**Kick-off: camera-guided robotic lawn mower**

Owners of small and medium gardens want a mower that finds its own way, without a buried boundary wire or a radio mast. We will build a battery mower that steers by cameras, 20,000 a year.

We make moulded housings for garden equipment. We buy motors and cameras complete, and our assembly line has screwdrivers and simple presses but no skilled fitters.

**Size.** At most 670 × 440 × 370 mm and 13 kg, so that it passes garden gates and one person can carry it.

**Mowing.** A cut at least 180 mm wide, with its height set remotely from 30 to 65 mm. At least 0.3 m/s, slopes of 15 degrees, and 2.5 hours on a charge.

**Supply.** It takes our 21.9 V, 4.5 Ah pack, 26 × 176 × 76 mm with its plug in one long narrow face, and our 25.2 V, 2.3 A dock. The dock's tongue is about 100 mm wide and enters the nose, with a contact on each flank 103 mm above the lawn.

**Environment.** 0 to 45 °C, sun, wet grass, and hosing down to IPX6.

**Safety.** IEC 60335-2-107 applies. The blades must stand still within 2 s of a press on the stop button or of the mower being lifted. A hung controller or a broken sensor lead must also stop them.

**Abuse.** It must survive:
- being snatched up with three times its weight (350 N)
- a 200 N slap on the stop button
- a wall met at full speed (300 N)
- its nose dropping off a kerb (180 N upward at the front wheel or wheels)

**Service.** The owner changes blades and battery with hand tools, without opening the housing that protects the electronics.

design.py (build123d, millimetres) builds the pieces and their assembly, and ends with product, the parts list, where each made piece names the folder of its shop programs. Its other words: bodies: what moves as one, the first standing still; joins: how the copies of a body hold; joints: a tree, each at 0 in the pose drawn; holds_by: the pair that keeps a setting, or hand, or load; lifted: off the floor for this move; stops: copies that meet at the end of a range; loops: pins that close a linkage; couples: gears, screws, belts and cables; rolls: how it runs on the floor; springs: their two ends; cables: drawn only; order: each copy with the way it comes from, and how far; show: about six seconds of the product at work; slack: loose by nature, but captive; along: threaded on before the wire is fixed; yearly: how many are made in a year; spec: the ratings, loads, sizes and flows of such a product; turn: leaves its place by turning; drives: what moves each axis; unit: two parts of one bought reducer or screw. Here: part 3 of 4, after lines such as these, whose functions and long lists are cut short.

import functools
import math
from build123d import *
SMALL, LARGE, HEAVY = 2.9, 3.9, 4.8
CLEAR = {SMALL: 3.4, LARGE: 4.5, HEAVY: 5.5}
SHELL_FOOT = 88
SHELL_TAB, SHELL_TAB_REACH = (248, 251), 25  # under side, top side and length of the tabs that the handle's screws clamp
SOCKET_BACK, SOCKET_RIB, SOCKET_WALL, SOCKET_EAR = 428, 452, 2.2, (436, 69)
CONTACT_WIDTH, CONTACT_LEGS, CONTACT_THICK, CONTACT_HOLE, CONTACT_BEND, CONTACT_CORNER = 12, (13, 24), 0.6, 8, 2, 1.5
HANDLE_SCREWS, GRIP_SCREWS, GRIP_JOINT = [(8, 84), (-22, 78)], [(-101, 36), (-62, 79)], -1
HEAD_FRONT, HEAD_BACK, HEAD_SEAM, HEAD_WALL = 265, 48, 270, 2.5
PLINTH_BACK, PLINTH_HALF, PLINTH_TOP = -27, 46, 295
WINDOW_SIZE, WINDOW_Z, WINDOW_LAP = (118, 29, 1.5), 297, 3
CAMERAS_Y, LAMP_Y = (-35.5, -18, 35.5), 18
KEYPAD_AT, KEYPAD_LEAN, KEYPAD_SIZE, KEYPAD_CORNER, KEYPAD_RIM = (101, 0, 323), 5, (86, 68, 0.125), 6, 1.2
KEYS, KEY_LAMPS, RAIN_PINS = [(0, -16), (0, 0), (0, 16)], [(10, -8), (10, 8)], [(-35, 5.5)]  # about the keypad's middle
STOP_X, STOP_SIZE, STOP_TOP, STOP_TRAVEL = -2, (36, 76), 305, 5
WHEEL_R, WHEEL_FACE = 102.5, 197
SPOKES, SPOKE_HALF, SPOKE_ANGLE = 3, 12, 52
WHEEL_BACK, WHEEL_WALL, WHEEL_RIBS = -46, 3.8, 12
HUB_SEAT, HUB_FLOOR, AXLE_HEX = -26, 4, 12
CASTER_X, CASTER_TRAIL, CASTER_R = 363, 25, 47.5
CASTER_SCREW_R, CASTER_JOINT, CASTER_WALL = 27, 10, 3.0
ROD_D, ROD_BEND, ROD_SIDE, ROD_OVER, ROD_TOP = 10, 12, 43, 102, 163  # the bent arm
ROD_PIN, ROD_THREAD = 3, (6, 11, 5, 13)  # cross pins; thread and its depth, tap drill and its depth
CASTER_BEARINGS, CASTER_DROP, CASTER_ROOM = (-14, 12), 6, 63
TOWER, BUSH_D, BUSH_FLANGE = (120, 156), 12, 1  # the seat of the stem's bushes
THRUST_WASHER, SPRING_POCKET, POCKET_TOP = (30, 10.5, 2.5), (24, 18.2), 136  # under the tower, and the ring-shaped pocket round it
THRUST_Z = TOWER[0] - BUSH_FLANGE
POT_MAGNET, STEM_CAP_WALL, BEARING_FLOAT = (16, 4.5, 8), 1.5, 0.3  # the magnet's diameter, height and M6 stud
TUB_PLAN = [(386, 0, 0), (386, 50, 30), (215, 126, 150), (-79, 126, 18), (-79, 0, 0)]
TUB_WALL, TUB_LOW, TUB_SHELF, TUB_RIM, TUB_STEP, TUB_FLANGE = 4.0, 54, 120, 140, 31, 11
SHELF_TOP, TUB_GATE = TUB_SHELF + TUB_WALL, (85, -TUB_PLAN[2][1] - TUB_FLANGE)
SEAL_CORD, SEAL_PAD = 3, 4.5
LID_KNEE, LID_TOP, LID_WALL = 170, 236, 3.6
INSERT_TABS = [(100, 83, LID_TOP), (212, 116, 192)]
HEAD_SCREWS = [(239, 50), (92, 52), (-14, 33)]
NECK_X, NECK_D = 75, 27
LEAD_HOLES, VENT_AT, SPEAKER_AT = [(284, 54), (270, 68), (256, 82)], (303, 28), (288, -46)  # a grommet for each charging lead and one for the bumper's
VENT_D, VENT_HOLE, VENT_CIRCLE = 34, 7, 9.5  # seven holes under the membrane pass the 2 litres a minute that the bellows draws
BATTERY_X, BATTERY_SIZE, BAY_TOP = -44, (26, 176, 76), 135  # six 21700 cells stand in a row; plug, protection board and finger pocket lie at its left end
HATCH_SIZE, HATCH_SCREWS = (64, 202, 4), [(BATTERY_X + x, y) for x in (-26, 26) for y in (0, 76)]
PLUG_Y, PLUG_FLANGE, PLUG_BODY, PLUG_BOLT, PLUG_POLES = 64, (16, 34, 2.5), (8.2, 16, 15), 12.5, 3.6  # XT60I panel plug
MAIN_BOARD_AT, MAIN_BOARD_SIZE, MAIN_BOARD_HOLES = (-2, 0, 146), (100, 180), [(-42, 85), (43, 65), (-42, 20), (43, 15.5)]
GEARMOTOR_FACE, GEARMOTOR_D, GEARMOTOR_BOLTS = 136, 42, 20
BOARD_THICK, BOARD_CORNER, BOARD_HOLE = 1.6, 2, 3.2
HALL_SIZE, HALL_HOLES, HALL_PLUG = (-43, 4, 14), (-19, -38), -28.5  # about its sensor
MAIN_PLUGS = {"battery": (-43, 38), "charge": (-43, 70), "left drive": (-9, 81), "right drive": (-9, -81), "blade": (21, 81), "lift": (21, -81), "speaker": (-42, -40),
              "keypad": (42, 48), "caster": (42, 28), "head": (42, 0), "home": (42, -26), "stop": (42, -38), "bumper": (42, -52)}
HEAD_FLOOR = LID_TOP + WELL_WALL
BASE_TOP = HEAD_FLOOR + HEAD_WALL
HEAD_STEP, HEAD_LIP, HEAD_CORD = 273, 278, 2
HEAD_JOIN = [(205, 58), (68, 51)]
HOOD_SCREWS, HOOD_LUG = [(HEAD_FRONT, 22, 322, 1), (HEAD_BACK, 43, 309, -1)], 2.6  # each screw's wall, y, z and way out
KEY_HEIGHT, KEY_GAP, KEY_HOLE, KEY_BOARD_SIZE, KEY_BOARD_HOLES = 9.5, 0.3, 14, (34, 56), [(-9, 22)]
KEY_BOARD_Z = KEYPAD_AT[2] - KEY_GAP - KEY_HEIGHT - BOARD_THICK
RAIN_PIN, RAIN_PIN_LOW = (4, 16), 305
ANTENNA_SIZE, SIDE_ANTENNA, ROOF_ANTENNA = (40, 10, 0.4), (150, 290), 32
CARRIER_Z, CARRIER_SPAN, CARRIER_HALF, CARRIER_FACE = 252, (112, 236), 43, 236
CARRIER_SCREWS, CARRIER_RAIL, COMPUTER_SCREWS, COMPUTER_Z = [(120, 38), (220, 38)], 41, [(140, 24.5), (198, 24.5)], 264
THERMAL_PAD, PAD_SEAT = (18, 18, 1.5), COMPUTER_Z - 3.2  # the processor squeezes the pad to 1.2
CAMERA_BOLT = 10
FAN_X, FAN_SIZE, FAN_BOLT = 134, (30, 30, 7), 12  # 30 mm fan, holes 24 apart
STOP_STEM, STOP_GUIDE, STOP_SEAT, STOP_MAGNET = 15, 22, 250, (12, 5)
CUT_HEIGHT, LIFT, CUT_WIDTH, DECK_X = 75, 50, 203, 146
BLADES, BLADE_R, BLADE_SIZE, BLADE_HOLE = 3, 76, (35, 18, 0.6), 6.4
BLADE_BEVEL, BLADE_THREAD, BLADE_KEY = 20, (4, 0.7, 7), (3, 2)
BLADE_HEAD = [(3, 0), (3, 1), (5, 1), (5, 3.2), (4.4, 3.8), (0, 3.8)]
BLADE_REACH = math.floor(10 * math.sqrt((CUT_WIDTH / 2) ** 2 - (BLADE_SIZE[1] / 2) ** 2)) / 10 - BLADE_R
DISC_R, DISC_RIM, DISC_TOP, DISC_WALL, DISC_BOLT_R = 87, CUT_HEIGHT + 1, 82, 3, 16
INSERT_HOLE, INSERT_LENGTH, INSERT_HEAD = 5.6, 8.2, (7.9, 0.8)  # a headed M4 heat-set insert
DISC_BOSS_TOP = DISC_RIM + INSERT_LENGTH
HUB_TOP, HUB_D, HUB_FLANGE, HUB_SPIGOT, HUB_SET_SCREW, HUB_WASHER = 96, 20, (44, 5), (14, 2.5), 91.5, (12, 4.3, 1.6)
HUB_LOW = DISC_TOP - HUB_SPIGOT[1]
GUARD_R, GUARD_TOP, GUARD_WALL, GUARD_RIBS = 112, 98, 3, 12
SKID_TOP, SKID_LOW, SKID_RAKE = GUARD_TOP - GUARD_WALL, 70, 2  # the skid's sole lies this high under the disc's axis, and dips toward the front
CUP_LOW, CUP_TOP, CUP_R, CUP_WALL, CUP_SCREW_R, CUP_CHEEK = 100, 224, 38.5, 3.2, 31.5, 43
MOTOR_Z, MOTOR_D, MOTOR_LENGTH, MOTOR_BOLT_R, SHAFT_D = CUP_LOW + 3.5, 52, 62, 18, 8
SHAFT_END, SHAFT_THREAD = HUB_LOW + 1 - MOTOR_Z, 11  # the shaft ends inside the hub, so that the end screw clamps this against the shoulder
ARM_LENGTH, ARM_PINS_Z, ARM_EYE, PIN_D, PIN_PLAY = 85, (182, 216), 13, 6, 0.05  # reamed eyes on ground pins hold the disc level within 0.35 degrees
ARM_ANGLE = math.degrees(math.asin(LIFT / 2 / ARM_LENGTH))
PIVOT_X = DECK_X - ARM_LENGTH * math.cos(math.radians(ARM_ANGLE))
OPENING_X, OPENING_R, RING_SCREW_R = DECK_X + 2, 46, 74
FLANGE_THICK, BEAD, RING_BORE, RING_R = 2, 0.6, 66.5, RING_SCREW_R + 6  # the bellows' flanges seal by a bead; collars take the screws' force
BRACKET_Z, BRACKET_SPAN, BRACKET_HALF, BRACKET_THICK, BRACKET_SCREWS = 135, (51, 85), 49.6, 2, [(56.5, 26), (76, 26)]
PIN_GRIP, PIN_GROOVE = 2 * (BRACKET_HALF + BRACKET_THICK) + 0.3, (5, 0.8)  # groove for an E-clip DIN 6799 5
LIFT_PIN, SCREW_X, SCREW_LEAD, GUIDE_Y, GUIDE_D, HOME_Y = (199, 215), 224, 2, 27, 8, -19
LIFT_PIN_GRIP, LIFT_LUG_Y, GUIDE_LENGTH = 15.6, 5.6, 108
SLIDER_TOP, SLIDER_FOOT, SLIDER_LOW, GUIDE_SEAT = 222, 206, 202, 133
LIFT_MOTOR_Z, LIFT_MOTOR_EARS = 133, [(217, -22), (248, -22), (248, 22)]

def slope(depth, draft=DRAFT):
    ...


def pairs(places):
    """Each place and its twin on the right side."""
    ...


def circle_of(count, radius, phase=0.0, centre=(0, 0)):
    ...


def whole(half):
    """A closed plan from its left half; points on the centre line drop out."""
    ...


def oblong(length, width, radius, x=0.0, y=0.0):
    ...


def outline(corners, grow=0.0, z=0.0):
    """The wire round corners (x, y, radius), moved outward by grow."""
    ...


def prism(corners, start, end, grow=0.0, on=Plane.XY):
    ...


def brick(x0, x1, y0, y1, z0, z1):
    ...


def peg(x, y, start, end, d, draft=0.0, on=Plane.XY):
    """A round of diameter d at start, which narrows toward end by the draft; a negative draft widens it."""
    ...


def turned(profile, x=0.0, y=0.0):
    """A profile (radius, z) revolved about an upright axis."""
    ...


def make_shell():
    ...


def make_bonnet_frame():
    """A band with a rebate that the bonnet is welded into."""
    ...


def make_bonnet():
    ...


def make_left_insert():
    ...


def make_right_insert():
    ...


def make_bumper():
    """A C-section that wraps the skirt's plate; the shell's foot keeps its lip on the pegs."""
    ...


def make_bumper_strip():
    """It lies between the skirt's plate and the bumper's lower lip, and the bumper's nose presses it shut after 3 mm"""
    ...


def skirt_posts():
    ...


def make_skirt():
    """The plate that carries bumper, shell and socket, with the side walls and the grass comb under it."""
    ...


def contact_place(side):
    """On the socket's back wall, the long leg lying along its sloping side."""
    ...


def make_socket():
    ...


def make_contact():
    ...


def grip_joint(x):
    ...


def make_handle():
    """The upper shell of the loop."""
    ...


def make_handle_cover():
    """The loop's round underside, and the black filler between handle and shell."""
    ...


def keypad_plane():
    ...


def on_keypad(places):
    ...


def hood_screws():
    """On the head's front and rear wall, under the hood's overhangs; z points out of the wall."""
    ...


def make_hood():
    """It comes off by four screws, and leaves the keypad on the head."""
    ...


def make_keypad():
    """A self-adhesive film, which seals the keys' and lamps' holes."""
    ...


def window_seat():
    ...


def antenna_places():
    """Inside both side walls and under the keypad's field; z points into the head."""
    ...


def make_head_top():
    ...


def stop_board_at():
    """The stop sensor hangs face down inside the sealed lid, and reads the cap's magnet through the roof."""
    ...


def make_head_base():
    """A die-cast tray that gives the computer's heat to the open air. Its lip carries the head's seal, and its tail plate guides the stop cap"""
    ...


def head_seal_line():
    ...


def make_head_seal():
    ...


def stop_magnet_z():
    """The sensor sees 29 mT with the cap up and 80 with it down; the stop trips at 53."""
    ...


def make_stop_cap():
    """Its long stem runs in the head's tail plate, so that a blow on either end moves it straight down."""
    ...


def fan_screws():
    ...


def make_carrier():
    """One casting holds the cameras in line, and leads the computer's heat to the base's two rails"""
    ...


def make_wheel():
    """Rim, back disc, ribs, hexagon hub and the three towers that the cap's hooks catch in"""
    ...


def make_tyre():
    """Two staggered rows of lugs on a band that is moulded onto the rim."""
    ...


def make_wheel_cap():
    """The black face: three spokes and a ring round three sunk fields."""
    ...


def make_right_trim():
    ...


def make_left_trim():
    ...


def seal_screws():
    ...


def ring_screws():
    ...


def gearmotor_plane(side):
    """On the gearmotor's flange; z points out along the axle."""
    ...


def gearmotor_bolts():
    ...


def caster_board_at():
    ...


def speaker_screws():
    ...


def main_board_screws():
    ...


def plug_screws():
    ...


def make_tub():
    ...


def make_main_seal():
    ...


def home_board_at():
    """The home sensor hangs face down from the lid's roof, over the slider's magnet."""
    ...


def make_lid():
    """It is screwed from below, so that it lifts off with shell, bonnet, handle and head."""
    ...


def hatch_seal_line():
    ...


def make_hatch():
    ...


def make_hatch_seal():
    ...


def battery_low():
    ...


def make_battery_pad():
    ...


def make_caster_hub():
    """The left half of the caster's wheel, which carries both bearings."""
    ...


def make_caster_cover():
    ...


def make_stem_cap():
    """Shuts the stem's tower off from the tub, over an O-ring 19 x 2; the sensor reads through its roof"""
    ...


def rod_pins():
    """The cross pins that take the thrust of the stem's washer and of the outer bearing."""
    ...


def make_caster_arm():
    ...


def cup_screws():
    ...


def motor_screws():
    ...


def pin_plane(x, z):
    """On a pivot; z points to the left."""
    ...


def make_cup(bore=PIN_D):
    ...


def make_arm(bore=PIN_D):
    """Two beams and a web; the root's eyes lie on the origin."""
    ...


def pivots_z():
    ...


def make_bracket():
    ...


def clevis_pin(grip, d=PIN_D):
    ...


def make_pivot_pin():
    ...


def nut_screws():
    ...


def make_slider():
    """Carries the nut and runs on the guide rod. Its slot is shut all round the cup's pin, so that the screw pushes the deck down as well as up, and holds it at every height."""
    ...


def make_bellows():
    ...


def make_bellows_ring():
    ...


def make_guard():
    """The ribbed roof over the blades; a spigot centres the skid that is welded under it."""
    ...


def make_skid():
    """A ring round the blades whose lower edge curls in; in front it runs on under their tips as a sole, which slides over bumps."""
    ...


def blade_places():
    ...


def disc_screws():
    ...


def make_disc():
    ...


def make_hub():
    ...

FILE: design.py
def make_blade():
    """About its hole; both long edges are ground from above."""
    length, width, thick = BLADE_SIZE
    bevel = thick / math.tan(math.radians(BLADE_BEVEL))
    with BuildPart() as blade:
        with BuildSketch(Plane.YZ.offset(BLADE_REACH - length)):
            Polygon((-width / 2, 0), (width / 2, 0), (width / 2 - bevel, thick), (bevel - width / 2, thick), align=None)
        extrude(amount=length)
        Cylinder(BLADE_HOLE / 2, 4, mode=Mode.SUBTRACT)
    return blade.part


def make_blade_screw():
    """M4 with a shoulder on which the blade swings; z = 0 is the shoulder's face."""
    with BuildPart() as screw:
        with BuildSketch(Plane.XZ):
            size, pitch, length = BLADE_THREAD
            neck = (size - 0.65 * pitch) / 2
            Polygon((0, -length), (size / 2, -length), (size / 2, -pitch), (neck, -pitch), (neck, 0), *BLADE_HEAD, align=None)
        revolve(axis=Axis.Z)
        with BuildSketch(Plane.XY.offset(BLADE_HEAD[-1][1])):
            RegularPolygon(BLADE_KEY[0] / 2, 6, major_radius=False)
        extrude(amount=-BLADE_KEY[1], mode=Mode.SUBTRACT)
    return screw.part


# ---------------------------------------------------------------- springs and boards

STOP_SPRING = dict(wire=1.3, outer=20, active_coils=8, free_length=68, fitted_length=STOP_TOP - HEAD_WALL - STOP_SEAT)
CASTER_SPRING = dict(wire=1.3, outer=22, active_coils=4, free_length=28, fitted_length=POCKET_TOP - THRUST_Z)  # 8 N, and 3.5 with the caster dropped


def tube(outer, bore, length):
    with BuildPart() as part:
        Cylinder(outer / 2, length, align=(Align.CENTER, Align.CENTER, Align.MIN))
        Cylinder(bore / 2, 3 * length, mode=Mode.SUBTRACT)
    return part.part

def coil(wire, outer, fitted_length, **_):
    return tube(outer, outer - 2 * wire, fitted_length)


def make_stop_spring():
    return coil(**STOP_SPRING)


def make_caster_spring():
    return coil(**CASTER_SPRING)


def bare_board(length, width, holes, x=0.0):
    with BuildPart() as board:
        with BuildSketch():
            with Locations((x, 0)):
                RectangleRounded(length, width, BOARD_CORNER)
            with Locations(holes):
                Circle(BOARD_HOLE / 2, mode=Mode.SUBTRACT)
        extrude(amount=BOARD_THICK)
    return board.part


def make_main_board():
    return bare_board(*MAIN_BOARD_SIZE, pairs(MAIN_BOARD_HOLES))


def make_key_board():
    return bare_board(*KEY_BOARD_SIZE, pairs(KEY_BOARD_HOLES))


def make_hall_board():
    rear, front, width = HALL_SIZE
    return bare_board(front - rear, width, [(x, 0) for x in HALL_HOLES], (front + rear) / 2)


# ---------------------------------------------------------------- bought parts

def pan_screw(d, length, head, height, point=0.0):
    with BuildPart() as screw:
        with BuildSketch(Plane.XZ):
            tip = [(0.1 * d, -length), (d / 2, point * d - length)] if point else [(0.4 * d, -length), (d / 2, 0.1 * d - length)]
            Polygon((0, -length), *tip, (d / 2, 0), (head / 2, 0), (head / 2, 0.5 * height), (head / 3, height), (0, height), align=None)
        revolve(axis=Axis.Z)
        with BuildSketch(Plane.XY.offset(height)):
            Rectangle(0.55 * head, 0.2 * d)
            Rectangle(0.2 * d, 0.55 * head)
        extrude(amount=-0.5 * height, mode=Mode.SUBTRACT)
    return screw.part


def tapping_screw(d, length):
    return pan_screw(d, length, 1.9 * d, 0.83 * d, 0.8)


def button_screw(d, length, head, height):
    with BuildPart() as screw:
        add(turned([(0, -length), (0.4 * d, -length), (d / 2, 0.1 * d - length), (d / 2, 0), (head / 2, 0), (head / 2, 0.15 * height), (0.4 * head, 0.7 * height), (0.42 * d, height), (0, height)]))
        with BuildSketch(Plane.XY.offset(height)):
            RegularPolygon(d / 3, 6, major_radius=False)
        extrude(amount=-0.6 * height, mode=Mode.SUBTRACT)
    return screw.part


def dowel(d, length):
    with BuildPart() as pin:
        Cylinder(d / 2, length, align=(Align.CENTER, Align.CENTER, Align.MIN))
        chamfer(pin.edges().filter_by(GeomType.CIRCLE), 0.3)
    return pin.part


def o_ring(bore, d):
    with BuildPart() as ring:
        Torus((bore + d) / 2, d / 2)
    return ring.part


def revolved(*profile):
    with BuildPart() as part:
        add(turned(profile))
    return part.part


def grommet(wall):
    """As sold, with its membrane whole; one round lead pierces it, and brings it to its hole."""
    return revolved((0, -0.9), (2.25, -0.9), (2.25, -1.5), (5.5, -1.5), (5.5, 0), (4, 0), (4, wall), (5.5, wall), (5.5, wall + 1.5), (2.25, wall + 1.5), (2.25, -0.3), (0, -0.3))


def make_clip():
    with BuildPart() as clip:
        with BuildSketch():
            Circle(5.5)
            Circle(2.5, mode=Mode.SUBTRACT)
            Rectangle(6, 4.1, align=(Align.MIN, Align.CENTER), mode=Mode.SUBTRACT)
        extrude(amount=0.7)
    return clip.part


def make_nut():
    with BuildPart() as nut:
        with BuildSketch():
            RegularPolygon(2.75, 6, major_radius=False)
            Circle(1.5, mode=Mode.SUBTRACT)
        extrude(amount=2.4)
    return nut.part


def make_gearmotor():
    """Flange on z = 0, shaft toward +z: bearing nose, flange, gearbox, motor and Hall cap."""
    r = GEARMOTOR_D / 2
    with BuildPart() as case:
        add(turned([(0, -112), (r - 3, -112), (r - 2, -111), (r - 2, -102), (r, -102), (r, -56), (r - 1, -56), (r - 1, -53), (r, -53), (r, 4), (15, 4), (15, 11), (14, 12), (7.05, 12), (7.05, -16), (0, -16)]))
        with BuildSketch():
            RectangleRounded(52, 52, 6)
            Circle(r - 1, mode=Mode.SUBTRACT)
            with Locations(gearmotor_bolts()):
                Circle(CLEAR[LARGE] / 2, mode=Mode.SUBTRACT)
        extrude(amount=4)
    return case.part


def axle_end():
    return WHEEL_FACE + HUB_SEAT - GEARMOTOR_FACE


def make_axle():
    """The gearmotor's output: 14 round, then a hexagon with an M6 thread in its end."""
    with BuildPart() as shaft:
        add(peg(0, 0, -15.9, WHEEL_FACE + WHEEL_BACK - GEARMOTOR_FACE - 0.5, 14))
        with BuildSketch():
            RegularPolygon(AXLE_HEX / 2, 6, major_radius=False)
        extrude(amount=axle_end())
        with Locations((0, 0, axle_end())):
            Hole(3, 15)
    return shaft.part


def make_blade_motor():
    """Its face on z = 0, shaft toward -z."""
    r = MOTOR_D / 2
    with BuildPart() as case:
        add(turned([(4.05, -2), (11, -2), (11, 0), (r, 0), (r, 9), (r - 0.8, 9), (r - 0.8, MOTOR_LENGTH - 10), (r, MOTOR_LENGTH - 10), (r, MOTOR_LENGTH - 2), (r - 2, MOTOR_LENGTH), (0, MOTOR_LENGTH), (0, 50), (4.05, 50)]))
        add([peg(x, y, 0, 8, 4) for x, y in motor_screws()], mode=Mode.SUBTRACT)
    return case.part


def make_blade_shaft():
    with BuildPart() as shaft:
        add([peg(0, 0, SHAFT_END, 49.9, SHAFT_D - 0.02), peg(0, 0, HUB_TOP - MOTOR_Z, -2.5, SHAFT_D + 3)])
        add([brick(3.5, 5, -5, 5, SHAFT_END, HUB_TOP - MOTOR_Z), peg(0, 0, SHAFT_END, SHAFT_END + SHAFT_THREAD, 4)], mode=Mode.SUBTRACT)
    return shaft.part


def make_lift_motor():
    """A worm gearbox with three feet, its motor and the pulse counter's cap."""
    with BuildPart() as case:
        add(prism(oblong(46, 32, 3, SCREW_X + 8), LIFT_MOTOR_Z, LIFT_MOTOR_Z + 21))
        add([prism(oblong(8, 14, 3.5, x, y - math.copysign(3, y)), LIFT_MOTOR_Z, LIFT_MOTOR_Z + 2) for x, y in LIFT_MOTOR_EARS])
        add([peg(0, LIFT_MOTOR_Z + 10, SCREW_X + 31, SCREW_X + 62, 24.4, on=Plane.YZ), peg(0, LIFT_MOTOR_Z + 10, SCREW_X + 62, SCREW_X + 72, 21, on=Plane.YZ)])
        add([peg(SCREW_X, 0, LIFT_MOTOR_Z + 3, LIFT_MOTOR_Z + 22, 8.1), *(peg(x, y, LIFT_MOTOR_Z - 1, LIFT_MOTOR_Z + 3, CLEAR[SMALL]) for x, y in LIFT_MOTOR_EARS)], mode=Mode.SUBTRACT)
    return case.part


def make_lift_nut():
    with BuildPart() as nut:
        add(turned([(4.05, -11.5), (5.1, -11.5), (5.1, 0), (11, 0), (11, 3.5), (4.05, 3.5)]))
        with Locations((0, 0, 3.5)), PolarLocations(8, 4):
            Hole(1.75, 3.5)
    return nut.part


def make_battery():
    """Its plug lies off centre, which keys it; a finger hooks into the pocket under the plug and pulls it out."""
    with BuildPart() as pack:
        Box(*BATTERY_SIZE, align=(Align.CENTER, Align.CENTER, Align.MIN))
        fillet(pack.edges(), 4)
        top, (length, width, depth) = BATTERY_SIZE[2], PLUG_BODY
        add([prism(oblong(PLUG_FLANGE[0] + 1.6, PLUG_FLANGE[1] + 4, 2, 0, PLUG_Y), top - 8, top), prism(oblong(length, width, 1, 0, PLUG_Y), top - depth, top, 0.1)], mode=Mode.SUBTRACT)
        add([prism(oblong(20, 34, 4, 0, PLUG_Y), 3, 24), prism(oblong(20, 22, 4, 0, PLUG_Y + 6), 0, 3)], mode=Mode.SUBTRACT)
    return pack.part


def make_battery_plug():
    """Its flange's back on z = 0; the pack is pushed onto it from below."""
    with BuildPart() as plug_body:
        for length, width, depth in (PLUG_FLANGE, PLUG_BODY):
            add(prism(oblong(length, width, 1), -depth, 0))
        with GridLocations(0, 2 * PLUG_BOLT, 1, 2):
            Hole(1.6)
        with GridLocations(0, 2 * PLUG_POLES, 1, 2):
            Hole(1.3)
        Hole(0.7)
    return plug_body.part


def make_disc_insert():
    """Its head's underside on z = 0; the knurls are drawn as they lie melted in"""
    (head, thick), r = INSERT_HEAD, INSERT_HOLE / 2 + 0.04
    return revolved((2, thick), (head / 2, thick), (head / 2, 0), (r, 0), (r, -INSERT_LENGTH), (2, -INSERT_LENGTH))


def disc_magnet(d, height):
    return revolved((0, 0), (d / 2, 0), (d / 2, height), (0, height))


def make_pot_magnet():
    d, height, stud = POT_MAGNET
    return revolved((0, -stud), (3, -stud), (3, 0), (d / 2, 0), (d / 2, height), (0, height))


def make_fan():
    length, width, thick = FAN_SIZE
    with BuildPart() as fan:
        with BuildSketch():
            RectangleRounded(length, width, 2.5)
            Circle(length / 2 - 1, mode=Mode.SUBTRACT)
            Circle(7)
            with PolarLocations(10.5, 4):
                Rectangle(8, 1.5)
            with GridLocations(2 * FAN_BOLT, 2 * FAN_BOLT, 2, 2):
                Circle(1.6, mode=Mode.SUBTRACT)
        extrude(amount=thick)
    return fan.part


def make_speaker():
    with BuildPart() as speaker:
        add(turned([(0, 3), (17, 0), (20, 0), (20, 9), (12, 9), (12, 15), (0, 15)]))
        with BuildSketch(Plane.XY.offset(7)):
            SlotCenterToCenter(50, 8)
            with GridLocations(50, 0, 2, 1):
                Circle(CLEAR[SMALL] / 2, mode=Mode.SUBTRACT)
        extrude(amount=2)
    return speaker.part


def optic(lens):
    """A module on the carrier's face, looking along +z, with two M2.5 holes in its back."""
    with BuildPart() as module:
        Box(16, 2 * CAMERA_BOLT + 6, 9, align=(Align.CENTER, Align.CENTER, Align.MIN))
        add(turned(lens))
        add([peg(0, y, 0, 6, 2.5) for y in (CAMERA_BOLT, -CAMERA_BOLT)], mode=Mode.SUBTRACT)
    return module.part


def make_camera():
    return optic([(0, 9), (6, 9), (6, 17), (7, 17), (7, 24), (5, 24), (4, 22.8), (2, 23.5), (0, 23.7)])


def make_lamp():
    return optic([(0, 9), (3, 9), (6.5, 24), (5.5, 24), (2, 16), (0, 17)])


def make_computer():
    """The board on z = 0, its processor underneath, its radio's can and sockets on top."""
    middle = (COMPUTER_SCREWS[0][0] + COMPUTER_SCREWS[1][0]) / 2
    with BuildPart() as computer:
        with BuildSketch():
            with Locations((middle, 0)):
                RectangleRounded(85, 56, 3)
            with Locations(pairs(COMPUTER_SCREWS)):
                Circle(1.6, mode=Mode.SUBTRACT)
        extrude(amount=BOARD_THICK)
        add([brick(middle - 9, middle + 9, -9, 9, -2, 0), brick(middle - 18, middle + 14, -15, 15, 1, 4.5), brick(middle - 42, middle - 35, -16, 16, 1, 8)])
        add([brick(middle + 35, middle + 41, y - 5, y + 5, 1, 5) for y in (-18, -6, 6, 18)])
    return computer.part


def slab(length, width, thick, radius=1.0):
    with BuildPart() as part:
        with BuildSketch():
            RectangleRounded(length, width, radius)
        extrude(amount=thick)
    return part.part


# ---------------------------------------------------------------- places

def down(places, z):
    """Screws that point down, their heads bearing at z."""
    return [Pos(x, y, z) for x, y in places]


def up(places, z):
    return [Pos(x, y, z) * Rot(180, 0, 0) for x, y in places]


SIDES = (-1, 1)  # right, left
WHEELS = [Pos(0, -WHEEL_FACE, WHEEL_R) * Rot(90, 0, SPOKE_ANGLE), Pos(0, WHEEL_FACE, WHEEL_R) * Rot(-90, 0, -90)]
AXLES = [Pos(0, -GEARMOTOR_FACE, WHEEL_R) * Rot(90, 0, SPOKE_ANGLE), Pos(0, GEARMOTOR_FACE, WHEEL_R) * Rot(-90, 0, -90)]
GEARMOTORS = [gearmotor_plane(side).location for side in SIDES]
DECK, SWIVEL = Pos(DECK_X, 0, 0), Pos(CASTER_X, 0, 0)
CASTER = Pos(CASTER_X - CASTER_TRAIL, 0, CASTER_R) * Rot(-90, 0, 0)
PIVOTS = [pin_plane(x, z).location for x, heights in ((PIVOT_X, pivots_z()), (DECK_X, ARM_PINS_Z)) for z in heights]
BLADE_PLACES = [DECK * Rot(0, 0, 360 * k / BLADES) * Pos(BLADE_R, 0, 0) for k in range(BLADES)]
OPTICS = [Plane((CARRIER_FACE, y, WINDOW_Z), x_dir=(0, 1, 0), z_dir=(1, 0, 0)).location for y in (*CAMERAS_Y, LAMP_Y)]
HALL_BOARDS = [Pos(caster_board_at()), home_board_at().location, stop_board_at().location]
CONTACTS = [contact_place(side).location for side in SIDES]


def carrier_back(z):
    return CARRIER_FACE - 3.6 + slope(z - CARRIER_Z - 1, 0.8) - 0.02


if __name__ == "__main__":
    housing_screw, long_screw, small_screw = tapping_screw(LARGE, 13), tapping_screw(LARGE, 16), tapping_screw(SMALL, 9.5)
    wheel, tyre, cap, right_trim, left_trim = make_wheel(), make_tyre(), make_wheel_cap(), make_right_trim(), make_left_trim()
    gearmotor, axle, washer, head_screw_seal, head_top_seal = make_gearmotor(), make_axle(), tube(12, 6.4, 1.6), o_ring(4, 3), o_ring(5, 1.5)
    arm, pin, clip, blade, blade_screw, camera = make_arm(), make_pivot_pin(), make_clip(), make_blade(), make_blade_screw(), make_camera()
    hall_board, contact, cross_pin = make_hall_board(), make_contact(), tube(ROD_PIN, 1.8, 14)
    bush = revolved((5.04, 0), (9, 0), (9, BUSH_FLANGE), (BUSH_D / 2 + 0.02, BUSH_FLANGE), (BUSH_D / 2 + 0.02, 8), (5.04, 8))
    axle_seal, wheel_screw, handle_screw, ring_screw, short_screw = o_ring(44, 2), button_screw(6, 16, 10.5, 3.3), tapping_screw(HEAVY, 16), tapping_screw(SMALL, 13), tapping_screw(SMALL, 8)
    motor_screw, disc_screw, contact_screw, camera_screw, nut = pan_screw(4, 10, 8, 3.1), pan_screw(4, 8, 8, 3.1), pan_screw(3, 8, 5.6, 2.4), pan_screw(2.5, 8, 5, 2.1), make_nut()
    inner_ring, outer_ring, thread_insert, antenna, rain_pin, tub_grommet = tube(13.8, 10, 6), tube(22, 14, 6), make_disc_insert(), slab(*ANTENNA_SIZE), dowel(*RAIN_PIN), grommet(TUB_WALL)
    deck_screws = [(DECK_X + x, y) for x, y in cup_screws()]
    assembly = Compound(children=[
        Location() * make_tub(),  # Tub-1
        Location() * make_main_seal(),  # Main seal-1
        Location() * make_lid(),  # Lid-1
        *[at * housing_screw for at in up(seal_screws(), TUB_RIM - SEAL_PAD)],  # Lid screw
        Pos(BATTERY_X, 0, battery_low()) * make_battery(),  # Battery-1
        Pos(BATTERY_X, PLUG_Y, BAY_TOP - 3) * make_battery_plug(),  # Battery plug-1
        *[at * small_screw for at in up(plug_screws(), BAY_TOP - 3 - PLUG_FLANGE[2])],  # Plug screw
        Pos(BATTERY_X, 0, TUB_LOW) * make_battery_pad(),  # Battery pad-1
        Location() * make_hatch(),  # Hatch-1
        Location() * make_hatch_seal(),  # Hatch seal-1
        *[at * housing_screw for at in up(pairs(HATCH_SCREWS), TUB_LOW - HATCH_SIZE[2])],  # Hatch screw
        Pos(MAIN_BOARD_AT) * make_main_board(),  # Main board-1
        *[at * hall_board for at in HALL_BOARDS],  # Hall board
        *[at * small_screw for at in down(main_board_screws(), MAIN_BOARD_AT[2] + BOARD_THICK)],  # Main board screw
        *[HALL_BOARDS[0] * Pos(x, 0, BOARD_THICK) * small_screw for x in HALL_HOLES],  # Hall board screw
        *[HALL_BOARDS[1] * Pos(x, 0, BOARD_THICK) * short_screw for x in HALL_HOLES],  # Home board screw
        *[HALL_BOARDS[2] * Pos(x, 0, BOARD_THICK) * short_screw for x in HALL_HOLES],  # Stop board screw
        Pos(*SPEAKER_AT, SHELF_TOP + 1) * tube(40, 36, 1.5),  # Speaker gasket-1
        Pos(*SPEAKER_AT, SHELF_TOP + 2) * make_speaker(),  # Speaker-1
        *[at * small_screw for at in down(speaker_screws(), SHELF_TOP + 11)],  # Speaker screw
        Pos(*VENT_AT, SHELF_TOP) * revolved((0, 0), (VENT_D / 2, 0), (VENT_D / 2, 0.4), (0, 0.4)),  # Vent-1
        *[at * tub_grommet for at in down(LEAD_HOLES, TUB_SHELF)],  # Tub grommet
        *[at * gearmotor for at in GEARMOTORS],  # Gearmotor
        *[at * axle for at in AXLES],  # Axle
        *[at * Pos(0, 0, -0.75) * axle_seal for at in GEARMOTORS],  # Gearmotor seal
        *[at * Pos(x, y, 4) * long_screw for at in GEARMOTORS for x, y in gearmotor_bolts()],  # Gearmotor screw
        *[at * wheel for at in WHEELS],  # Wheel
        *[at * tyre for at in WHEELS],  # Tyre
        *[at * cap for at in WHEELS],  # Wheel cap
        *[WHEELS[0] * Rot(0, 0, 360 * k / SPOKES) * right_trim for k in range(SPOKES)],  # Right trim
        *[WHEELS[1] * Rot(0, 0, 360 * k / SPOKES) * left_trim for k in range(SPOKES)],  # Left trim
        *[at * Pos(0, 0, HUB_SEAT + HUB_FLOOR) * washer for at in WHEELS],  # Wheel washer
        *[at * Pos(0, 0, HUB_SEAT + HUB_FLOOR + 1.6) * wheel_screw for at in WHEELS],  # Wheel screw
        *[SWIVEL * at * bush for at in (Pos(0, 0, THRUST_Z), Pos(0, 0, TOWER[1] + BUSH_FLANGE) * Rot(180, 0, 0))],  # Caster bush
        SWIVEL * make_caster_arm(),  # Caster arm-1
        *[SWIVEL * at.location * Pos(0, 0, -7) * cross_pin for at in rod_pins()],  # Cross pin
        Pos(CASTER_X, 0, THRUST_Z - THRUST_WASHER[2]) * tube(*THRUST_WASHER),  # Thrust washer-1
        Pos(CASTER_X, 0, THRUST_Z) * make_caster_spring(),  # Caster spring-1
        Pos(CASTER_X, 0, ROD_TOP) * make_pot_magnet(),  # Caster magnet-1
        SWIVEL * make_stem_cap(),  # Stem cap-1
        Pos(CASTER_X, 0, POCKET_TOP + TUB_WALL + 1.4) * o_ring(19, 2),  # Stem seal-1
        CASTER * Pos(0, 0, CASTER_BEARINGS[0] - 1.6) * Rot(180, 0, 0) * button_screw(6, 10, 10.5, 3.3),  # Caster screw-1
        CASTER * Pos(0, 0, CASTER_BEARINGS[0] - 1.6) * washer,  # Caster washer-1
        *[CASTER * Pos(0, 0, z) * inner_ring for z in CASTER_BEARINGS],  # Bearing inner ring
        *[CASTER * Pos(0, 0, z) * outer_ring for z in CASTER_BEARINGS],  # Bearing outer ring
        CASTER * Pos(0, 0, CASTER_BEARINGS[0] + 6) * tube(13, 10.2, CASTER_BEARINGS[1] - CASTER_BEARINGS[0] - 6),  # Bearing spacer-1
        CASTER * make_caster_hub(),  # Caster hub-1
        CASTER * make_caster_cover(),  # Caster cover-1
        *[CASTER * at * small_screw for at in up(circle_of(4, CASTER_SCREW_R, 45), CASTER_JOINT - 2.5)],  # Caster cover screw
        Location() * make_bracket(),  # Bracket-1
        *[at * housing_screw for at in down(pairs(BRACKET_SCREWS), BRACKET_Z + BRACKET_THICK)],  # Bracket screw
        *[Pos(PIVOT_X, 0, z) * Rot(0, -ARM_ANGLE, 0) * arm for z in pivots_z()],  # Arm
        *[at * Pos(0, 0, PIN_GRIP / 2) * pin for at in PIVOTS],  # Pivot pin
        *[at * Pos(0, 0, -PIN_GRIP / 2 - 0.75) * clip for at in PIVOTS],  # Clip
        DECK * make_cup(),  # Motor cup-1
        pin_plane(*LIFT_PIN).location * Pos(0, 0, LIFT_PIN_GRIP / 2) * clevis_pin(LIFT_PIN_GRIP),  # Lift pin-1
        pin_plane(*LIFT_PIN).location * Pos(0, 0, -LIFT_PIN_GRIP / 2 - 0.75) * Rot(0, 0, 90) * clip,  # Lift clip-1
        Location() * make_slider(),  # Slider-1
        Pos(SCREW_X, 0, SLIDER_TOP) * make_lift_nut(),  # Lift nut-1
        *[at * small_screw for at in down(nut_screws(), SLIDER_TOP + 3.5)],  # Nut screw
        Location() * make_lift_motor(),  # Lift motor-1
        Pos(SCREW_X, 0, LIFT_MOTOR_Z + 3.1) * dowel(8, SLIDER_TOP - LIFT_MOTOR_Z + 4),  # Lead screw-1
        *[at * small_screw for at in down(LIFT_MOTOR_EARS, LIFT_MOTOR_Z + 2)],  # Lift motor screw
        Pos(SCREW_X, GUIDE_Y, SHELF_TOP) * dowel(GUIDE_D, GUIDE_LENGTH),  # Guide rod-1
        Pos(SCREW_X, HOME_Y, SLIDER_TOP - 3) * disc_magnet(6, 3),  # Magnet-1
        Pos(DECK_X, 0, MOTOR_Z - 0.75) * axle_seal,  # Motor seal-1
        Pos(DECK_X, 0, MOTOR_Z) * make_blade_motor(),  # Blade motor-1
        Pos(DECK_X, 0, MOTOR_Z) * make_blade_shaft(),  # Blade shaft-1
        *[DECK * at * motor_screw for at in up(motor_screws(), CUP_LOW)],  # Motor screw
        DECK * make_bellows(),  # Bellows-1
        Pos(OPENING_X, 0, TUB_SHELF - FLANGE_THICK) * make_bellows_ring(),  # Bellows ring-1
        *[at * ring_screw for at in up(ring_screws(), TUB_SHELF - FLANGE_THICK - 3)],  # Ring screw
        DECK * make_guard(),  # Guard-1
        DECK * make_skid(),  # Guard skid-1
        *[at * housing_screw for at in up(deck_screws, SKID_TOP)],  # Guard screw
        DECK * make_hub(),  # Hub-1
        Pos(DECK_X + 9.5, 0, HUB_SET_SCREW) * Rot(0, 90, 0) * revolved((0, 0), (2, 0), (2, -5.5), (1.5, -6), (0, -6)),  # Set screw-1
        Pos(DECK_X, 0, HUB_LOW - HUB_WASHER[2]) * tube(*HUB_WASHER),  # Hub washer-1
        Pos(DECK_X, 0, HUB_LOW - HUB_WASHER[2]) * Rot(180, 0, 0) * button_screw(4, 10, 7.6, 2.2),  # Hub screw-1
        DECK * make_disc(),  # Disc-1
        *[DECK * at * disc_screw for at in up(disc_screws(), DISC_TOP - DISC_WALL)],  # Disc screw
        *[at * Pos(0, 0, DISC_BOSS_TOP) * thread_insert for at in BLADE_PLACES],  # Disc insert
        *[at * Pos(0, 0, CUT_HEIGHT + 0.1) * blade for at in BLADE_PLACES],  # Blade
        *[at * Pos(0, 0, DISC_RIM) * Rot(180, 0, 0) * blade_screw for at in BLADE_PLACES],  # Blade screw
        Location() * make_skirt(),  # Skirt-1
        *[Pos(x, y, top - 2.5) * Rot(180, 0, 0) * housing_screw for x, y, top in skirt_posts()],  # Skirt screw
        Location() * make_bumper_strip(),  # Bumper strip-1
        Location() * make_bumper(),  # Bumper-1
        Location() * make_socket(),  # Charging socket-1
        *[at * small_screw for at in down(pairs([SOCKET_EAR]), SHELL_FOOT + 2)],  # Socket screw
        *[at * contact for at in CONTACTS],  # Contact
        *[at * Pos(CONTACT_HOLE, 0, CONTACT_THICK) * contact_screw for at in CONTACTS],  # Contact screw
        *[at * Pos(CONTACT_HOLE, 0, -SOCKET_WALL - 2.4) * nut for at in CONTACTS],  # Contact nut
        Location() * make_shell(),  # Shell-1
        Location() * make_left_insert(),  # Left insert-1
        Location() * make_right_insert(),  # Right insert-1
        *[Pos(x, y, z + 2.86) * housing_screw for x, y, z in pairs(INSERT_TABS)],  # Insert screw
        Location() * make_handle(),  # Handle-1
        Location() * make_handle_cover(),  # Handle cover-1
        *[Pos(x, y, grip_joint(x) - 2.5) * Rot(180, 0, 0) * small_screw for x, y in pairs(GRIP_SCREWS)],  # Grip screw
        *[at * handle_screw for at in down(pairs(HANDLE_SCREWS), SHELL_TAB[1] + 2.5)],  # Handle screw
        Location() * make_bonnet_frame(),  # Bonnet frame-1
        Location() * make_bonnet(),  # Bonnet-1
        Pos(NECK_X, 0, LID_TOP + 2.1) * o_ring(NECK_D - 1, 3),  # Neck seal-1
        *[at * head_screw_seal for at in down(pairs(HEAD_SCREWS), (LID_TOP + HEAD_FLOOR) / 2)],  # Head screw seal
        Location() * make_head_base(),  # Head base-1
        *[at * long_screw for at in down(pairs(HEAD_SCREWS), BASE_TOP)],  # Head screw
        *[at * antenna for at in antenna_places()],  # Antenna
        Location() * make_carrier(),  # Camera carrier-1
        *[at * small_screw for at in down(pairs(CARRIER_SCREWS), CARRIER_Z + 3)],  # Carrier screw
        Pos(FAN_X, 0, CARRIER_Z - FAN_SIZE[2]) * make_fan(),  # Fan-1
        *[at * ring_screw for at in up(fan_screws(), CARRIER_Z - FAN_SIZE[2])],  # Fan screw
        *[at * camera for at in OPTICS[:3]],  # Camera
        OPTICS[3] * make_lamp(),  # Lamp-1
        *[Pos(carrier_back(z), y, z) * Rot(0, -90, 0) * camera_screw for y in (*CAMERAS_Y, LAMP_Y) for z in (WINDOW_Z + CAMERA_BOLT, WINDOW_Z - CAMERA_BOLT)],  # Camera screw
        Pos(sum(x for x, _ in COMPUTER_SCREWS) / 2, 0, PAD_SEAT) * slab(*THERMAL_PAD),  # Thermal pad-1
        Pos(0, 0, COMPUTER_Z) * make_computer(),  # Computer-1
        *[at * small_screw for at in down(pairs(COMPUTER_SCREWS), COMPUTER_Z + BOARD_THICK)],  # Computer screw
        Pos(STOP_X, 0, STOP_SEAT) * make_stop_spring(),  # Stop spring-1
        Location() * make_stop_cap(),  # Stop cap-1
        Pos(STOP_X, 0, stop_magnet_z()) * disc_magnet(*STOP_MAGNET),  # Stop magnet-1
        Location() * make_head_seal(),  # Head seal-1
        *[at * head_top_seal for at in down(pairs(HEAD_JOIN), HEAD_STEP - 0.58)],  # Head top screw seal
        Location() * make_head_top(),  # Head top-1
        *[at * housing_screw for at in down(pairs(HEAD_JOIN), HEAD_STEP + 2.5)],  # Head top screw
        Plane((window_seat(), 0, WINDOW_Z), x_dir=(0, 1, 0), z_dir=(1, 0, 0)).location * slab(*WINDOW_SIZE, 4),  # Window-1
        *[at * rain_pin for at in down(on_keypad(pairs(RAIN_PINS)), RAIN_PIN_LOW)],  # Rain pin
        Pos(KEYPAD_AT[0], 0, KEY_BOARD_Z) * make_key_board(),  # Keypad board-1
        *[at * short_screw for at in up(on_keypad(pairs(KEY_BOARD_HOLES)), KEY_BOARD_Z)],  # Keypad board screw
        Location() * make_hood(),  # Hood-1
        *[at.location * Pos(0, 0, HOOD_LUG) * small_screw for at in hood_screws()],  # Hood screw
        keypad_plane().location * make_keypad(),  # Keypad-1
    ])


# ---------------------------------------------------------------- the product

def copies(name, *numbers):
    return [f"{name}-{k}" for k in numbers]


def each(name, count):
    return copies(name, *range(1, count + 1))


def made(folder, material, finish, **more):
    return {"folder": folder, "material": material, "finish": finish, **more}


def unit(name, finish, material, grams, **more):
    return {"bought": name, "finish": finish, "material": material, "grams": grams, **more}


def thread(d, pitch, start, end, male=False):
    return {"male": male, "d": d, "pitch": pitch, "from": list(start), "to": list(end)}


ABOVE, BELOW, AHEAD, BEHIND, LEFT, RIGHT = (0, 0, 1), (0, 0, -1), (1, 0, 0), (-1, 0, 0), (0, 1, 0), (0, -1, 0)


def put(names, way=None, travel=40, **more):
    return {"put": names if isinstance(names, list) else [names], **({"from": list(way), "travel": travel} if way else {}), **more}


def lead(d, finish, *points):
    """A cable through (x, y, z, direction) on the frame, or (x, y, z, direction, body)."""
    return {"d": d, "finish": finish, "through": [[body[0] if body else "frame", [x, y, z], list(way)] for x, y, z, way, *body in points]}


def cores(d, finishes, *points):
    """Leads that run side by side."""
    return [lead(d, finish, *((x, y + d * (k - (len(finishes) - 1) / 2), *rest) for x, y, *rest in points)) for k, finish in enumerate(finishes)]

def plug(name, dx=0.0, dy=0.0, loop=14):
    """The last stretch of a cable, down into its socket on the main board."""
    x, y = MAIN_BOARD_AT[0] + MAIN_PLUGS[name][0] + dx, MAIN_PLUGS[name][1] + dy
    return (x, y, MAIN_BOARD_AT[2] + loop, BELOW), (x, y, MAIN_BOARD_AT[2] + BOARD_THICK, BELOW)


def through_shelf(k):
    """The stretch of a lead through its grommet."""
    return (*LEAD_HOLES[k], TUB_SHELF - 4, ABOVE), (*LEAD_HOLES[k], SHELF_TOP + 4, ABOVE)


def antenna_feeds():
    """Where each antenna's lead leaves it, and which way."""
    return [(Plane(at).from_local_coords((0, 0, ANTENNA_SIZE[2])), Plane(at).z_dir) for at in antenna_places()]


def cord_ring(d, *line):
    return f"silicone sealing cord {d} mm, spliced to a ring of {outline(*line).length:.0f}"


def wheel_steps(k, side):
    way, trims = (0, side, 0), each("Right trim" if side < 0 else "Left trim", SPOKES)
    return [{"group": f"wheel {k}", "steps": [put(f"Wheel-{k}"), put(f"Tyre-{k}", in_place="poured")]}, put(f"@wheel {k}", way, 70), put(f"Wheel washer-{k}", way), put(f"Wheel screw-{k}", way, 50),
            {"group": f"cap {k}", "steps": [put(f"Wheel cap-{k}"), put(trims, way, 15)]}, put(f"@cap {k}", way)]


GREY, BLUE_GREY, BLACK, RUBBER = "#7a8084 plastic", "#a7b7be plastic", "#1b1c1e plastic", "black rubber"
GEARMOTOR = "brushless motor 24 V 20 W with 42 mm planetary gearbox 150:1, Hall sensors, sealed shaft"
BLADE_MOTOR = "brushless motor 24 V 45 W 3000 rpm, 52 mm, Hall sensors, sealed bearings, shaft 8 with shoulder, flat and M4 end thread"
LIFT_UNIT = "DC motor 24 V 5 W with worm gearbox 120 rpm, Hall encoder, Tr8x2 lead screw and flanged nut"
CASTER_BEARING = "sealed ball bearing 6900-2RS 10 x 22 x 6"
THREE_CORES, TWO_CORES = ("red rubber", "yellow rubber", RUBBER), ("red rubber", RUBBER)
SKIRT_SCREWS = len(skirt_posts())
BLADE_AXES = [(DECK_X + x, y, CUT_HEIGHT) for x, y in blade_places()]

product = {
    "name": "Camera-guided robotic lawn mower",
    "yearly": 20000,
    "pieces": {
        # The three large covers are a pigmented, UV-stabilised grade of PP
        "Shell": made("shell", "PP", GREY),
        "Bonnet frame": made("bonnet_frame", "PP", GREY),
        "Bonnet": made("bonnet", "PP", BLUE_GREY),
        "Left insert": made("left_insert", "ASA", BLACK),
        "Right insert": made("right_insert", "ASA", BLACK),
        "Bumper": made("bumper", "rubber EPDM", "#262c30 rubber"),
        "Skirt": made("skirt", "PP-GF30", BLACK),
        "Charging socket": made("socket", "PC-ABS V0", BLACK),
        "Contact": made("contact", "phosphor bronze", "nickel"),
        "Handle": made("handle", "PP-GF30", "#25282a plastic"),
        "Handle cover": made("handle_cover", "PP-GF30", "#25282a plastic"),
        "Hood": made("hood", "ASA", BLUE_GREY),
        "Keypad": made("keypad", "PET", "#4a5054 plastic", flexible=True),
        "Head top": made("head_top", "PC-ABS", BLACK),
        "Head base": made("head_base", "aluminium A380", "#1b1c1e paint"),
        "Stop cap": made("stop_cap", "ASA", "#e8321e plastic"),
        "Stop spring": made("stop_spring", "stainless steel 304", "stainless steel"),
        "Camera carrier": made("carrier", "aluminium A380", "aluminium"),
        "Tub": made("tub", "PC-ABS V0", BLACK),
        "Lid": made("lid", "PC-ABS V0", BLACK),
        "Hatch": made("hatch", "PC-ABS V0", BLACK),
        "Battery pad": made("battery_pad", "foam", "dark grey foam"),
        "Wheel": made("wheel", "PP-GF30", BLACK),
        "Tyre": made("tyre", "TPE", RUBBER),
        "Wheel cap": made("wheel_cap", "ASA", BLACK),
        "Right trim": made("right_trim", "ASA", BLUE_GREY),
        "Left trim": made("left_trim", "ASA", BLUE_GREY),
        "Caster arm": made("caster_arm", "stainless steel 304", "stainless steel"),
        "Caster spring": made("caster_spring", "stainless steel 304", "stainless steel"),
        "Caster hub": made("caster_hub", "PA6", BLACK),
        "Caster cover": made("caster_cover", "PA6", BLACK),
        "Stem cap": made("stem_cap", "PC-ABS", BLACK),
        "Bracket": made("bracket", "galvanised steel DX51D", "zinc steel"),
        "Arm": made("arm", "PA6-GF30", "#55595c plastic"),
        "Pivot pin": made("pivot_pin", "cold-heading steel C10C", "zinc steel"),
        "Motor cup": made("cup", "PA6-GF30", BLACK),
        "Slider": made("slider", "PA6", "white plastic"),
        "Bellows": made("bellows", "rubber EPDM", RUBBER),  # 50 Shore A, 60 at most
        "Bellows ring": made("bellows_ring", "PA6-GF30", BLACK),
        "Guard": made("guard", "PP-GF30", BLACK),
        "Guard skid": made("skid", "PP-GF30", BLACK),
        "Hub": made("hub", "aluminium 6061-T6", "aluminium"),
        "Disc": made("disc", "PA6-GF30", BLACK),
        "Blade": made("blade", "spring steel", "steel"),
        "Blade screw": made("blade_screw", "bolt steel 23MnB4", "zinc steel", threads=[thread(*BLADE_THREAD[:2], (0, 0, -BLADE_THREAD[1]), (0, 0, -BLADE_THREAD[2]), True)]),
        "Main board": made("main_board", "FR4", "green"),
        "Hall board": made("hall_board", "FR4", "green"),
        "Keypad board": made("key_board", "FR4", "green"),
        "Gearmotor": unit(GEARMOTOR, "zinc steel", "steel", 840),
        "Axle": unit(GEARMOTOR, "stainless steel", "stainless steel", 55, threads=[thread(6, 1, (0, 0, axle_end()), (0, 0, axle_end() - 15))]),
        "Blade motor": unit(BLADE_MOTOR, "aluminium", "steel", 640, threads=[thread(4, 0.7, (x, y, 0), (x, y, 8)) for x, y in motor_screws()]),
        "Blade shaft": unit(BLADE_MOTOR, "steel", "steel", 28, threads=[thread(4, 0.7, (0, 0, SHAFT_END), (0, 0, SHAFT_END + SHAFT_THREAD))]),
        "Lift motor": unit(LIFT_UNIT, "zinc steel", "steel", 175),
        "Lead screw": unit(LIFT_UNIT, "stainless steel", "stainless steel", 30),
        "Lift nut": unit(LIFT_UNIT, "brass", "brass", 12),
        "Battery": unit("Li-ion pack 6S1P 21.9 V 4.5 Ah 98.55 Wh with protection board and thermistor", "#2f5f9e plastic", "plastic", 540),
        "Battery plug": unit("XT60I panel plug, 2 poles 30 A and a pin for the thermistor", "yellow plastic", "plastic", 6),
        "Fan": unit("fan 30 x 30 x 7, 5 V 0.4 W", "black plastic", "plastic", 6),
        "Computer": unit("vision computer module 5 V 9 W with Wi-Fi, Bluetooth, 4G and GNSS", "#1f5b3a plastic", "FR4", 60),
        "Camera": unit("camera module 1920 x 1280 with M12 lens, 3.3 V 0.4 W", "#3b4148 plastic", "plastic", 12, threads=[thread(2.5, 0.45, (0, y, 0), (0, y, 6)) for y in (CAMERA_BOLT, -CAMERA_BOLT)]),
        "Lamp": unit("LED fill light module 5 V 0.5 W", "#3b4148 plastic", "plastic", 6, threads=[thread(2.5, 0.45, (0, y, 0), (0, y, 6)) for y in (CAMERA_BOLT, -CAMERA_BOLT)]),
        "Window": unit("coated glass pane 118 x 29 x 1.5", "clear", "glass", 13),
        "Thermal pad": unit("silicone thermal pad 18 x 18 x 1.5", "pink rubber", "silicone", 1),
        "Antenna": unit("self-adhesive flex antenna 40 x 10", "#b8762a plastic", "plastic", 1),
        "Speaker": unit("waterproof speaker 40 mm 8 ohm 1 W", "black plastic", "plastic", 28),
        "Speaker gasket": unit("self-adhesive closed-cell foam gasket 36 x 40 x 1.5", "dark grey foam", "foam", 0.1),
        "Vent": unit("self-adhesive pressure vent 34 mm, 4 l/min per cm2 at 70 mbar, membrane on a polyester carrier", "white plastic", "PET", 0.3),
        "Main seal": unit(cord_ring(SEAL_CORD, whole(TUB_PLAN), -0.25), "white rubber", "silicone", 10),
        "Hatch seal": unit(cord_ring(2, hatch_seal_line()), "white rubber", "silicone", 1.5),
        "Head seal": unit(cord_ring(HEAD_CORD, *head_seal_line()), "white rubber", "silicone", 2.5),
        "Tub grommet": unit("self-sealing membrane grommet 8 for a 4 wall", RUBBER, "rubber", 0.5),
        "Bumper strip": unit("switching strip 13 x 10, 720 long, with 8k2 end resistor and 2-core lead", RUBBER, "rubber", 65),
        "Disc insert": unit("headed brass heat-set insert M4 x 8.2 for a hole of 5.6", "brass", "brass", 1.2, threads=[thread(4, 0.7, (0, 0, INSERT_HEAD[1]), (0, 0, -INSERT_LENGTH))]),
        "Hub washer": unit("thick stainless washer DIN 7349 M4, 4.3 x 12 x 1.6", "stainless steel", "stainless steel", 1.2),
        "Thrust washer": unit("stainless washer ISO 7093 M10, 10.5 x 30 x 2.5", "stainless steel", "stainless steel", 12),
        "Caster bush": unit("flanged polymer plain bearing 10 x 12 x 8", "#d8c86a plastic", "acetal (POM)", 0.6),
        "Caster magnet": unit("neodymium pot magnet 16 x 4.5 with stud M6 x 8, north pole on its face", "nickel", "steel", 8, threads=[thread(6, 1, (0, 0, 0), (0, 0, -POT_MAGNET[2]), True)]),
        "Cross pin": unit("stainless spring pin ISO 8752 3 x 14", "stainless steel", "stainless steel", 0.5),
        "Rain pin": unit("stainless pin ISO 2338 4 x 16, A4", "stainless steel", "stainless steel", 1.6),
        "Lift pin": unit("clevis pin 6 x 19 with a groove for an E-clip", "zinc steel", "steel", 5),
        "Guide rod": unit("ground steel shaft 8 h6 x 108", "steel", "steel", 42),
        "Bearing inner ring": unit(CASTER_BEARING, "steel", "steel", 3.5),
        "Bearing outer ring": unit(CASTER_BEARING, "steel", "steel", 6),
        "Bearing spacer": unit("spacer sleeve 10.2 x 13 x 20", "stainless steel", "stainless steel", 8),
        # Wheel, caster, motor, hub, disc, blade, set and contact screws and the pot magnet's stud carry a thread-locking patch
        **{name: {"bought": size} for size, names in {
            "TAPPING 3.9x13": ("Lid screw", "Hatch screw", "Bracket screw", "Guard screw", "Skirt screw", "Insert screw", "Head top screw"),
            "TAPPING 3.9x16": ("Gearmotor screw", "Head screw"),
            "TAPPING 4.8x16": ("Handle screw",),
            "TAPPING 2.9x9.5": ("Main board screw", "Hall board screw", "Speaker screw", "Caster cover screw", "Nut screw", "Lift motor screw", "Socket screw", "Grip screw", "Carrier screw",
                                "Computer screw", "Hood screw", "Plug screw"),
            "TAPPING 2.9x13": ("Ring screw", "Fan screw"), "TAPPING 2.9x8": ("Home board screw", "Stop board screw", "Keypad board screw"),
            "ISO7380 M6x16": ("Wheel screw",), "ISO7380 M6x10": ("Caster screw",), "ISO7089 M6": ("Wheel washer", "Caster washer"), "ISO7380 M4x10": ("Hub screw",),
            "ISO7045 M4x10": ("Motor screw",), "ISO7045 M4x8": ("Disc screw",), "ISO7045 M3x8": ("Contact screw",), "ISO7045 M2.5x8": ("Camera screw",), "ISO4032 M3": ("Contact nut",),
            "ISO4026 M4x6": ("Set screw",), "DIN6799 5": ("Clip", "Lift clip"), "MAGNET 6x3": ("Magnet",), "MAGNET 12x5": ("Stop magnet",),
            "ORING 44x2": ("Gearmotor seal", "Motor seal"), "ORING 26x3": ("Neck seal",), "ORING 19x2": ("Stem seal",), "ORING 4x3": ("Head screw seal",),
            "ORING 5x1.5": ("Head top screw seal",)}.items() for name in names},
    },
    "bodies": {
        "frame": [],
        "right wheel": ["Axle-1", "Wheel-1", "Tyre-1", "Wheel cap-1", "Wheel washer-1", "Wheel screw-1", *each("Right trim", SPOKES)],
        "left wheel": ["Axle-2", "Wheel-2", "Tyre-2", "Wheel cap-2", "Wheel washer-2", "Wheel screw-2", *each("Left trim", SPOKES)],
        "caster arm": ["Caster arm-1", *each("Cross pin", 2), "Thrust washer-1", "Caster magnet-1", "Caster screw-1", "Caster washer-1", *each("Bearing inner ring", 2), "Bearing spacer-1"],
        "caster wheel": ["Caster hub-1", "Caster cover-1", *each("Bearing outer ring", 2), *each("Caster cover screw", 4)],
        "slider": ["Slider-1", "Lift nut-1", *each("Nut screw", 2), "Magnet-1"],
        "lead screw": ["Lead screw-1"],
        "lower arm": ["Arm-1"],
        "upper arm": ["Arm-2"],
        "deck": ["Motor cup-1", "Lift pin-1", "Lift clip-1", "Motor seal-1", *copies("Pivot pin", 3, 4), *copies("Clip", 3, 4), "Blade motor-1", *each("Motor screw", 4), "Guard-1", "Guard skid-1", *each("Guard screw", 4)],
        "disc": ["Blade shaft-1", "Hub-1", "Set screw-1", "Hub washer-1", "Hub screw-1", "Disc-1", *each("Disc screw", 3), *each("Disc insert", BLADES), *each("Blade screw", BLADES)],
        **{f"blade {k}": [f"Blade-{k}"] for k in range(1, BLADES + 1)},
        "stop cap": ["Stop cap-1", "Stop magnet-1"],
    },
    "joins": [
        ["Window-1", "Head top-1", "glue"],  # an elastic bond of polyurethane, which fills the seat's groove and the gap round the pane
        ["Stop magnet-1", "Stop cap-1", "glue"],  # north pole down, toward its sensor
        ["Bonnet-1", "Bonnet frame-1", "weld"], ["Guard skid-1", "Guard-1", "weld"], ["Keypad-1", "Head top-1", "glue"], ["Vent-1", "Tub-1", "glue"], ["Battery pad-1", "Hatch-1", "glue"],
        ["Speaker gasket-1", "Tub-1", "glue"], ["Magnet-1", "Slider-1", "glue"], *([name, "Head top-1", "glue"] for name in each("Antenna", 3)),
        *([name, "Tub-1", "press"] for name in each("Caster bush", 2)), *([name, "Head top-1", "glue"] for name in each("Rain pin", 2)),
        *([name, "Caster arm-1", "press"] for name in each("Cross pin", 2)), *([name, "Caster hub-1", "press"] for name in each("Bearing outer ring", 2)),
        *([name, "Disc-1", "press"] for name in each("Disc insert", BLADES)),  # heat-set by their knurls
        *([f"Tyre-{k}", f"Wheel-{k}", "overmould"] for k in (1, 2)), *([f"Wheel cap-{k}", f"Wheel-{k}", "snap"] for k in (1, 2)),
        *([name, "Wheel cap-1", "weld"] for name in each("Right trim", SPOKES)), *([name, "Wheel cap-2", "weld"] for name in each("Left trim", SPOKES)),
    ],
    "joints": [
        {"name": "right drive", "type": "hinge", "on": "frame", "moves": "right wheel", "at": [0, -GEARMOTOR_FACE, WHEEL_R], "axis": LEFT},
        {"name": "left drive", "type": "hinge", "on": "frame", "moves": "left wheel", "at": [0, GEARMOTOR_FACE, WHEEL_R], "axis": LEFT},
        {"name": "lift", "type": "slide", "on": "frame", "moves": "slider", "at": [SCREW_X, GUIDE_Y, SLIDER_TOP], "axis": ABOVE, "range": [-LIFT, 0]},
        {"name": "lead screw", "type": "hinge", "on": "frame", "moves": "lead screw", "at": [SCREW_X, 0, LIFT_MOTOR_Z + 10], "axis": ABOVE},
        {"name": "lower arm", "type": "hinge", "on": "frame", "moves": "lower arm", "at": [PIVOT_X, 0, pivots_z()[0]], "axis": LEFT},
        {"name": "upper arm", "type": "hinge", "on": "frame", "moves": "upper arm", "at": [PIVOT_X, 0, pivots_z()[1]], "axis": LEFT},
        {"name": "deck", "type": "hinge", "on": "lower arm", "moves": "deck", "at": [DECK_X, 0, ARM_PINS_Z[0]], "axis": LEFT},
        {"name": "disc", "type": "hinge", "on": "deck", "moves": "disc", "at": [DECK_X, 0, MOTOR_Z], "axis": ABOVE},
        *({"name": f"blade {k}", "type": "hinge", "on": "disc", "moves": f"blade {k}", "at": at, "axis": ABOVE, "slack": True} for k, at in enumerate(BLADE_AXES, 1)),
        {"name": "caster", "type": "turn-slide", "on": "frame", "moves": "caster arm", "at": [CASTER_X, 0, TOWER[0]], "axis": ABOVE, "range": {"slide": [-CASTER_DROP, 0], "turn": [-180, 180]}, "lifted": True, "holds_by": "load"},
        {"name": "caster wheel", "type": "hinge", "on": "caster arm", "moves": "caster wheel", "at": [CASTER_X - CASTER_TRAIL, 0, CASTER_R], "axis": LEFT},
        {"name": "stop", "type": "slide", "on": "frame", "moves": "stop cap", "at": [STOP_X, 0, PLINTH_TOP], "axis": ABOVE, "range": [-STOP_TRAVEL, 0]},
    ],
    "stops": [
        {"joint": "lift", "at": 0, "between": ["Slider-1", "Lid-1"]}, {"joint": "lift", "at": -LIFT, "between": ["Slider-1", "Tub-1"]},
        {"joint": "caster.slide", "at": 0, "between": ["Thrust washer-1", "Caster bush-1"]}, {"joint": "caster.slide", "at": -CASTER_DROP, "between": ["Caster magnet-1", "Caster bush-2"]},
        {"joint": "stop", "at": 0, "between": ["Stop cap-1", "Head top-1"]}, {"joint": "stop", "at": -STOP_TRAVEL, "between": ["Stop cap-1", "Head base-1"]},
    ],
    "loops": [
        {"between": ["upper arm", "deck"], "at": [DECK_X, 0, ARM_PINS_Z[1]], "axis": LEFT},
        # At the lowest cut the slot pushes the pin down with about 20 N of the drive's 80: the bellows pulls with 17 N at most, the tub's air with 15 N while it moves, and the deck weighs 12 N
        {"between": ["slider", "deck"], "type": "slot", "at": [LIFT_PIN[0], 0, LIFT_PIN[1]], "axis": LEFT, "along": AHEAD},
    ],
    "couples": [{"follows": "lead screw", "drive": "lift", "ratio": -360 / SCREW_LEAD, "between": ["Lead screw-1", "Lift nut-1"], "unit": True}],
    "springs": [
        {"copy": "Stop spring-1", "from": ["frame", [STOP_X, 0, STOP_SEAT]], "to": ["stop cap", [STOP_X, 0, STOP_TOP - HEAD_WALL]]},
        {"copy": "Caster spring-1", "from": ["frame", [CASTER_X, 0, POCKET_TOP]], "to": ["caster arm", [CASTER_X, 0, THRUST_Z]]},
        {"copy": "Bellows-1", "from": ["frame", [DECK_X, 0, TUB_SHELF]], "to": ["deck", [DECK_X, 0, GUARD_TOP]]},  # a seal that unfolds, not a spring
    ],
    "rolls": {"along": AHEAD, "wheels": [["right drive", "Tyre-1"], ["left drive", "Tyre-2"], ["caster wheel", "Caster hub-1", "Caster cover-1"]]},
    "drives": [
        {"joint": "right drive", "by": ["Gearmotor-1", "Axle-1"], "rated": 3, "peak": 4.5, "speed": 210},
        {"joint": "left drive", "by": ["Gearmotor-2", "Axle-2"], "rated": 3, "peak": 4.5, "speed": 210},
        {"joint": "disc", "by": ["Blade motor-1", "Blade shaft-1"], "rated": 0.12, "peak": 0.15, "speed": 16200},
        {"joint": "lift", "by": ["Lift motor-1", "Lead screw-1"], "rated": 80, "peak": 150, "speed": 4},
    ],
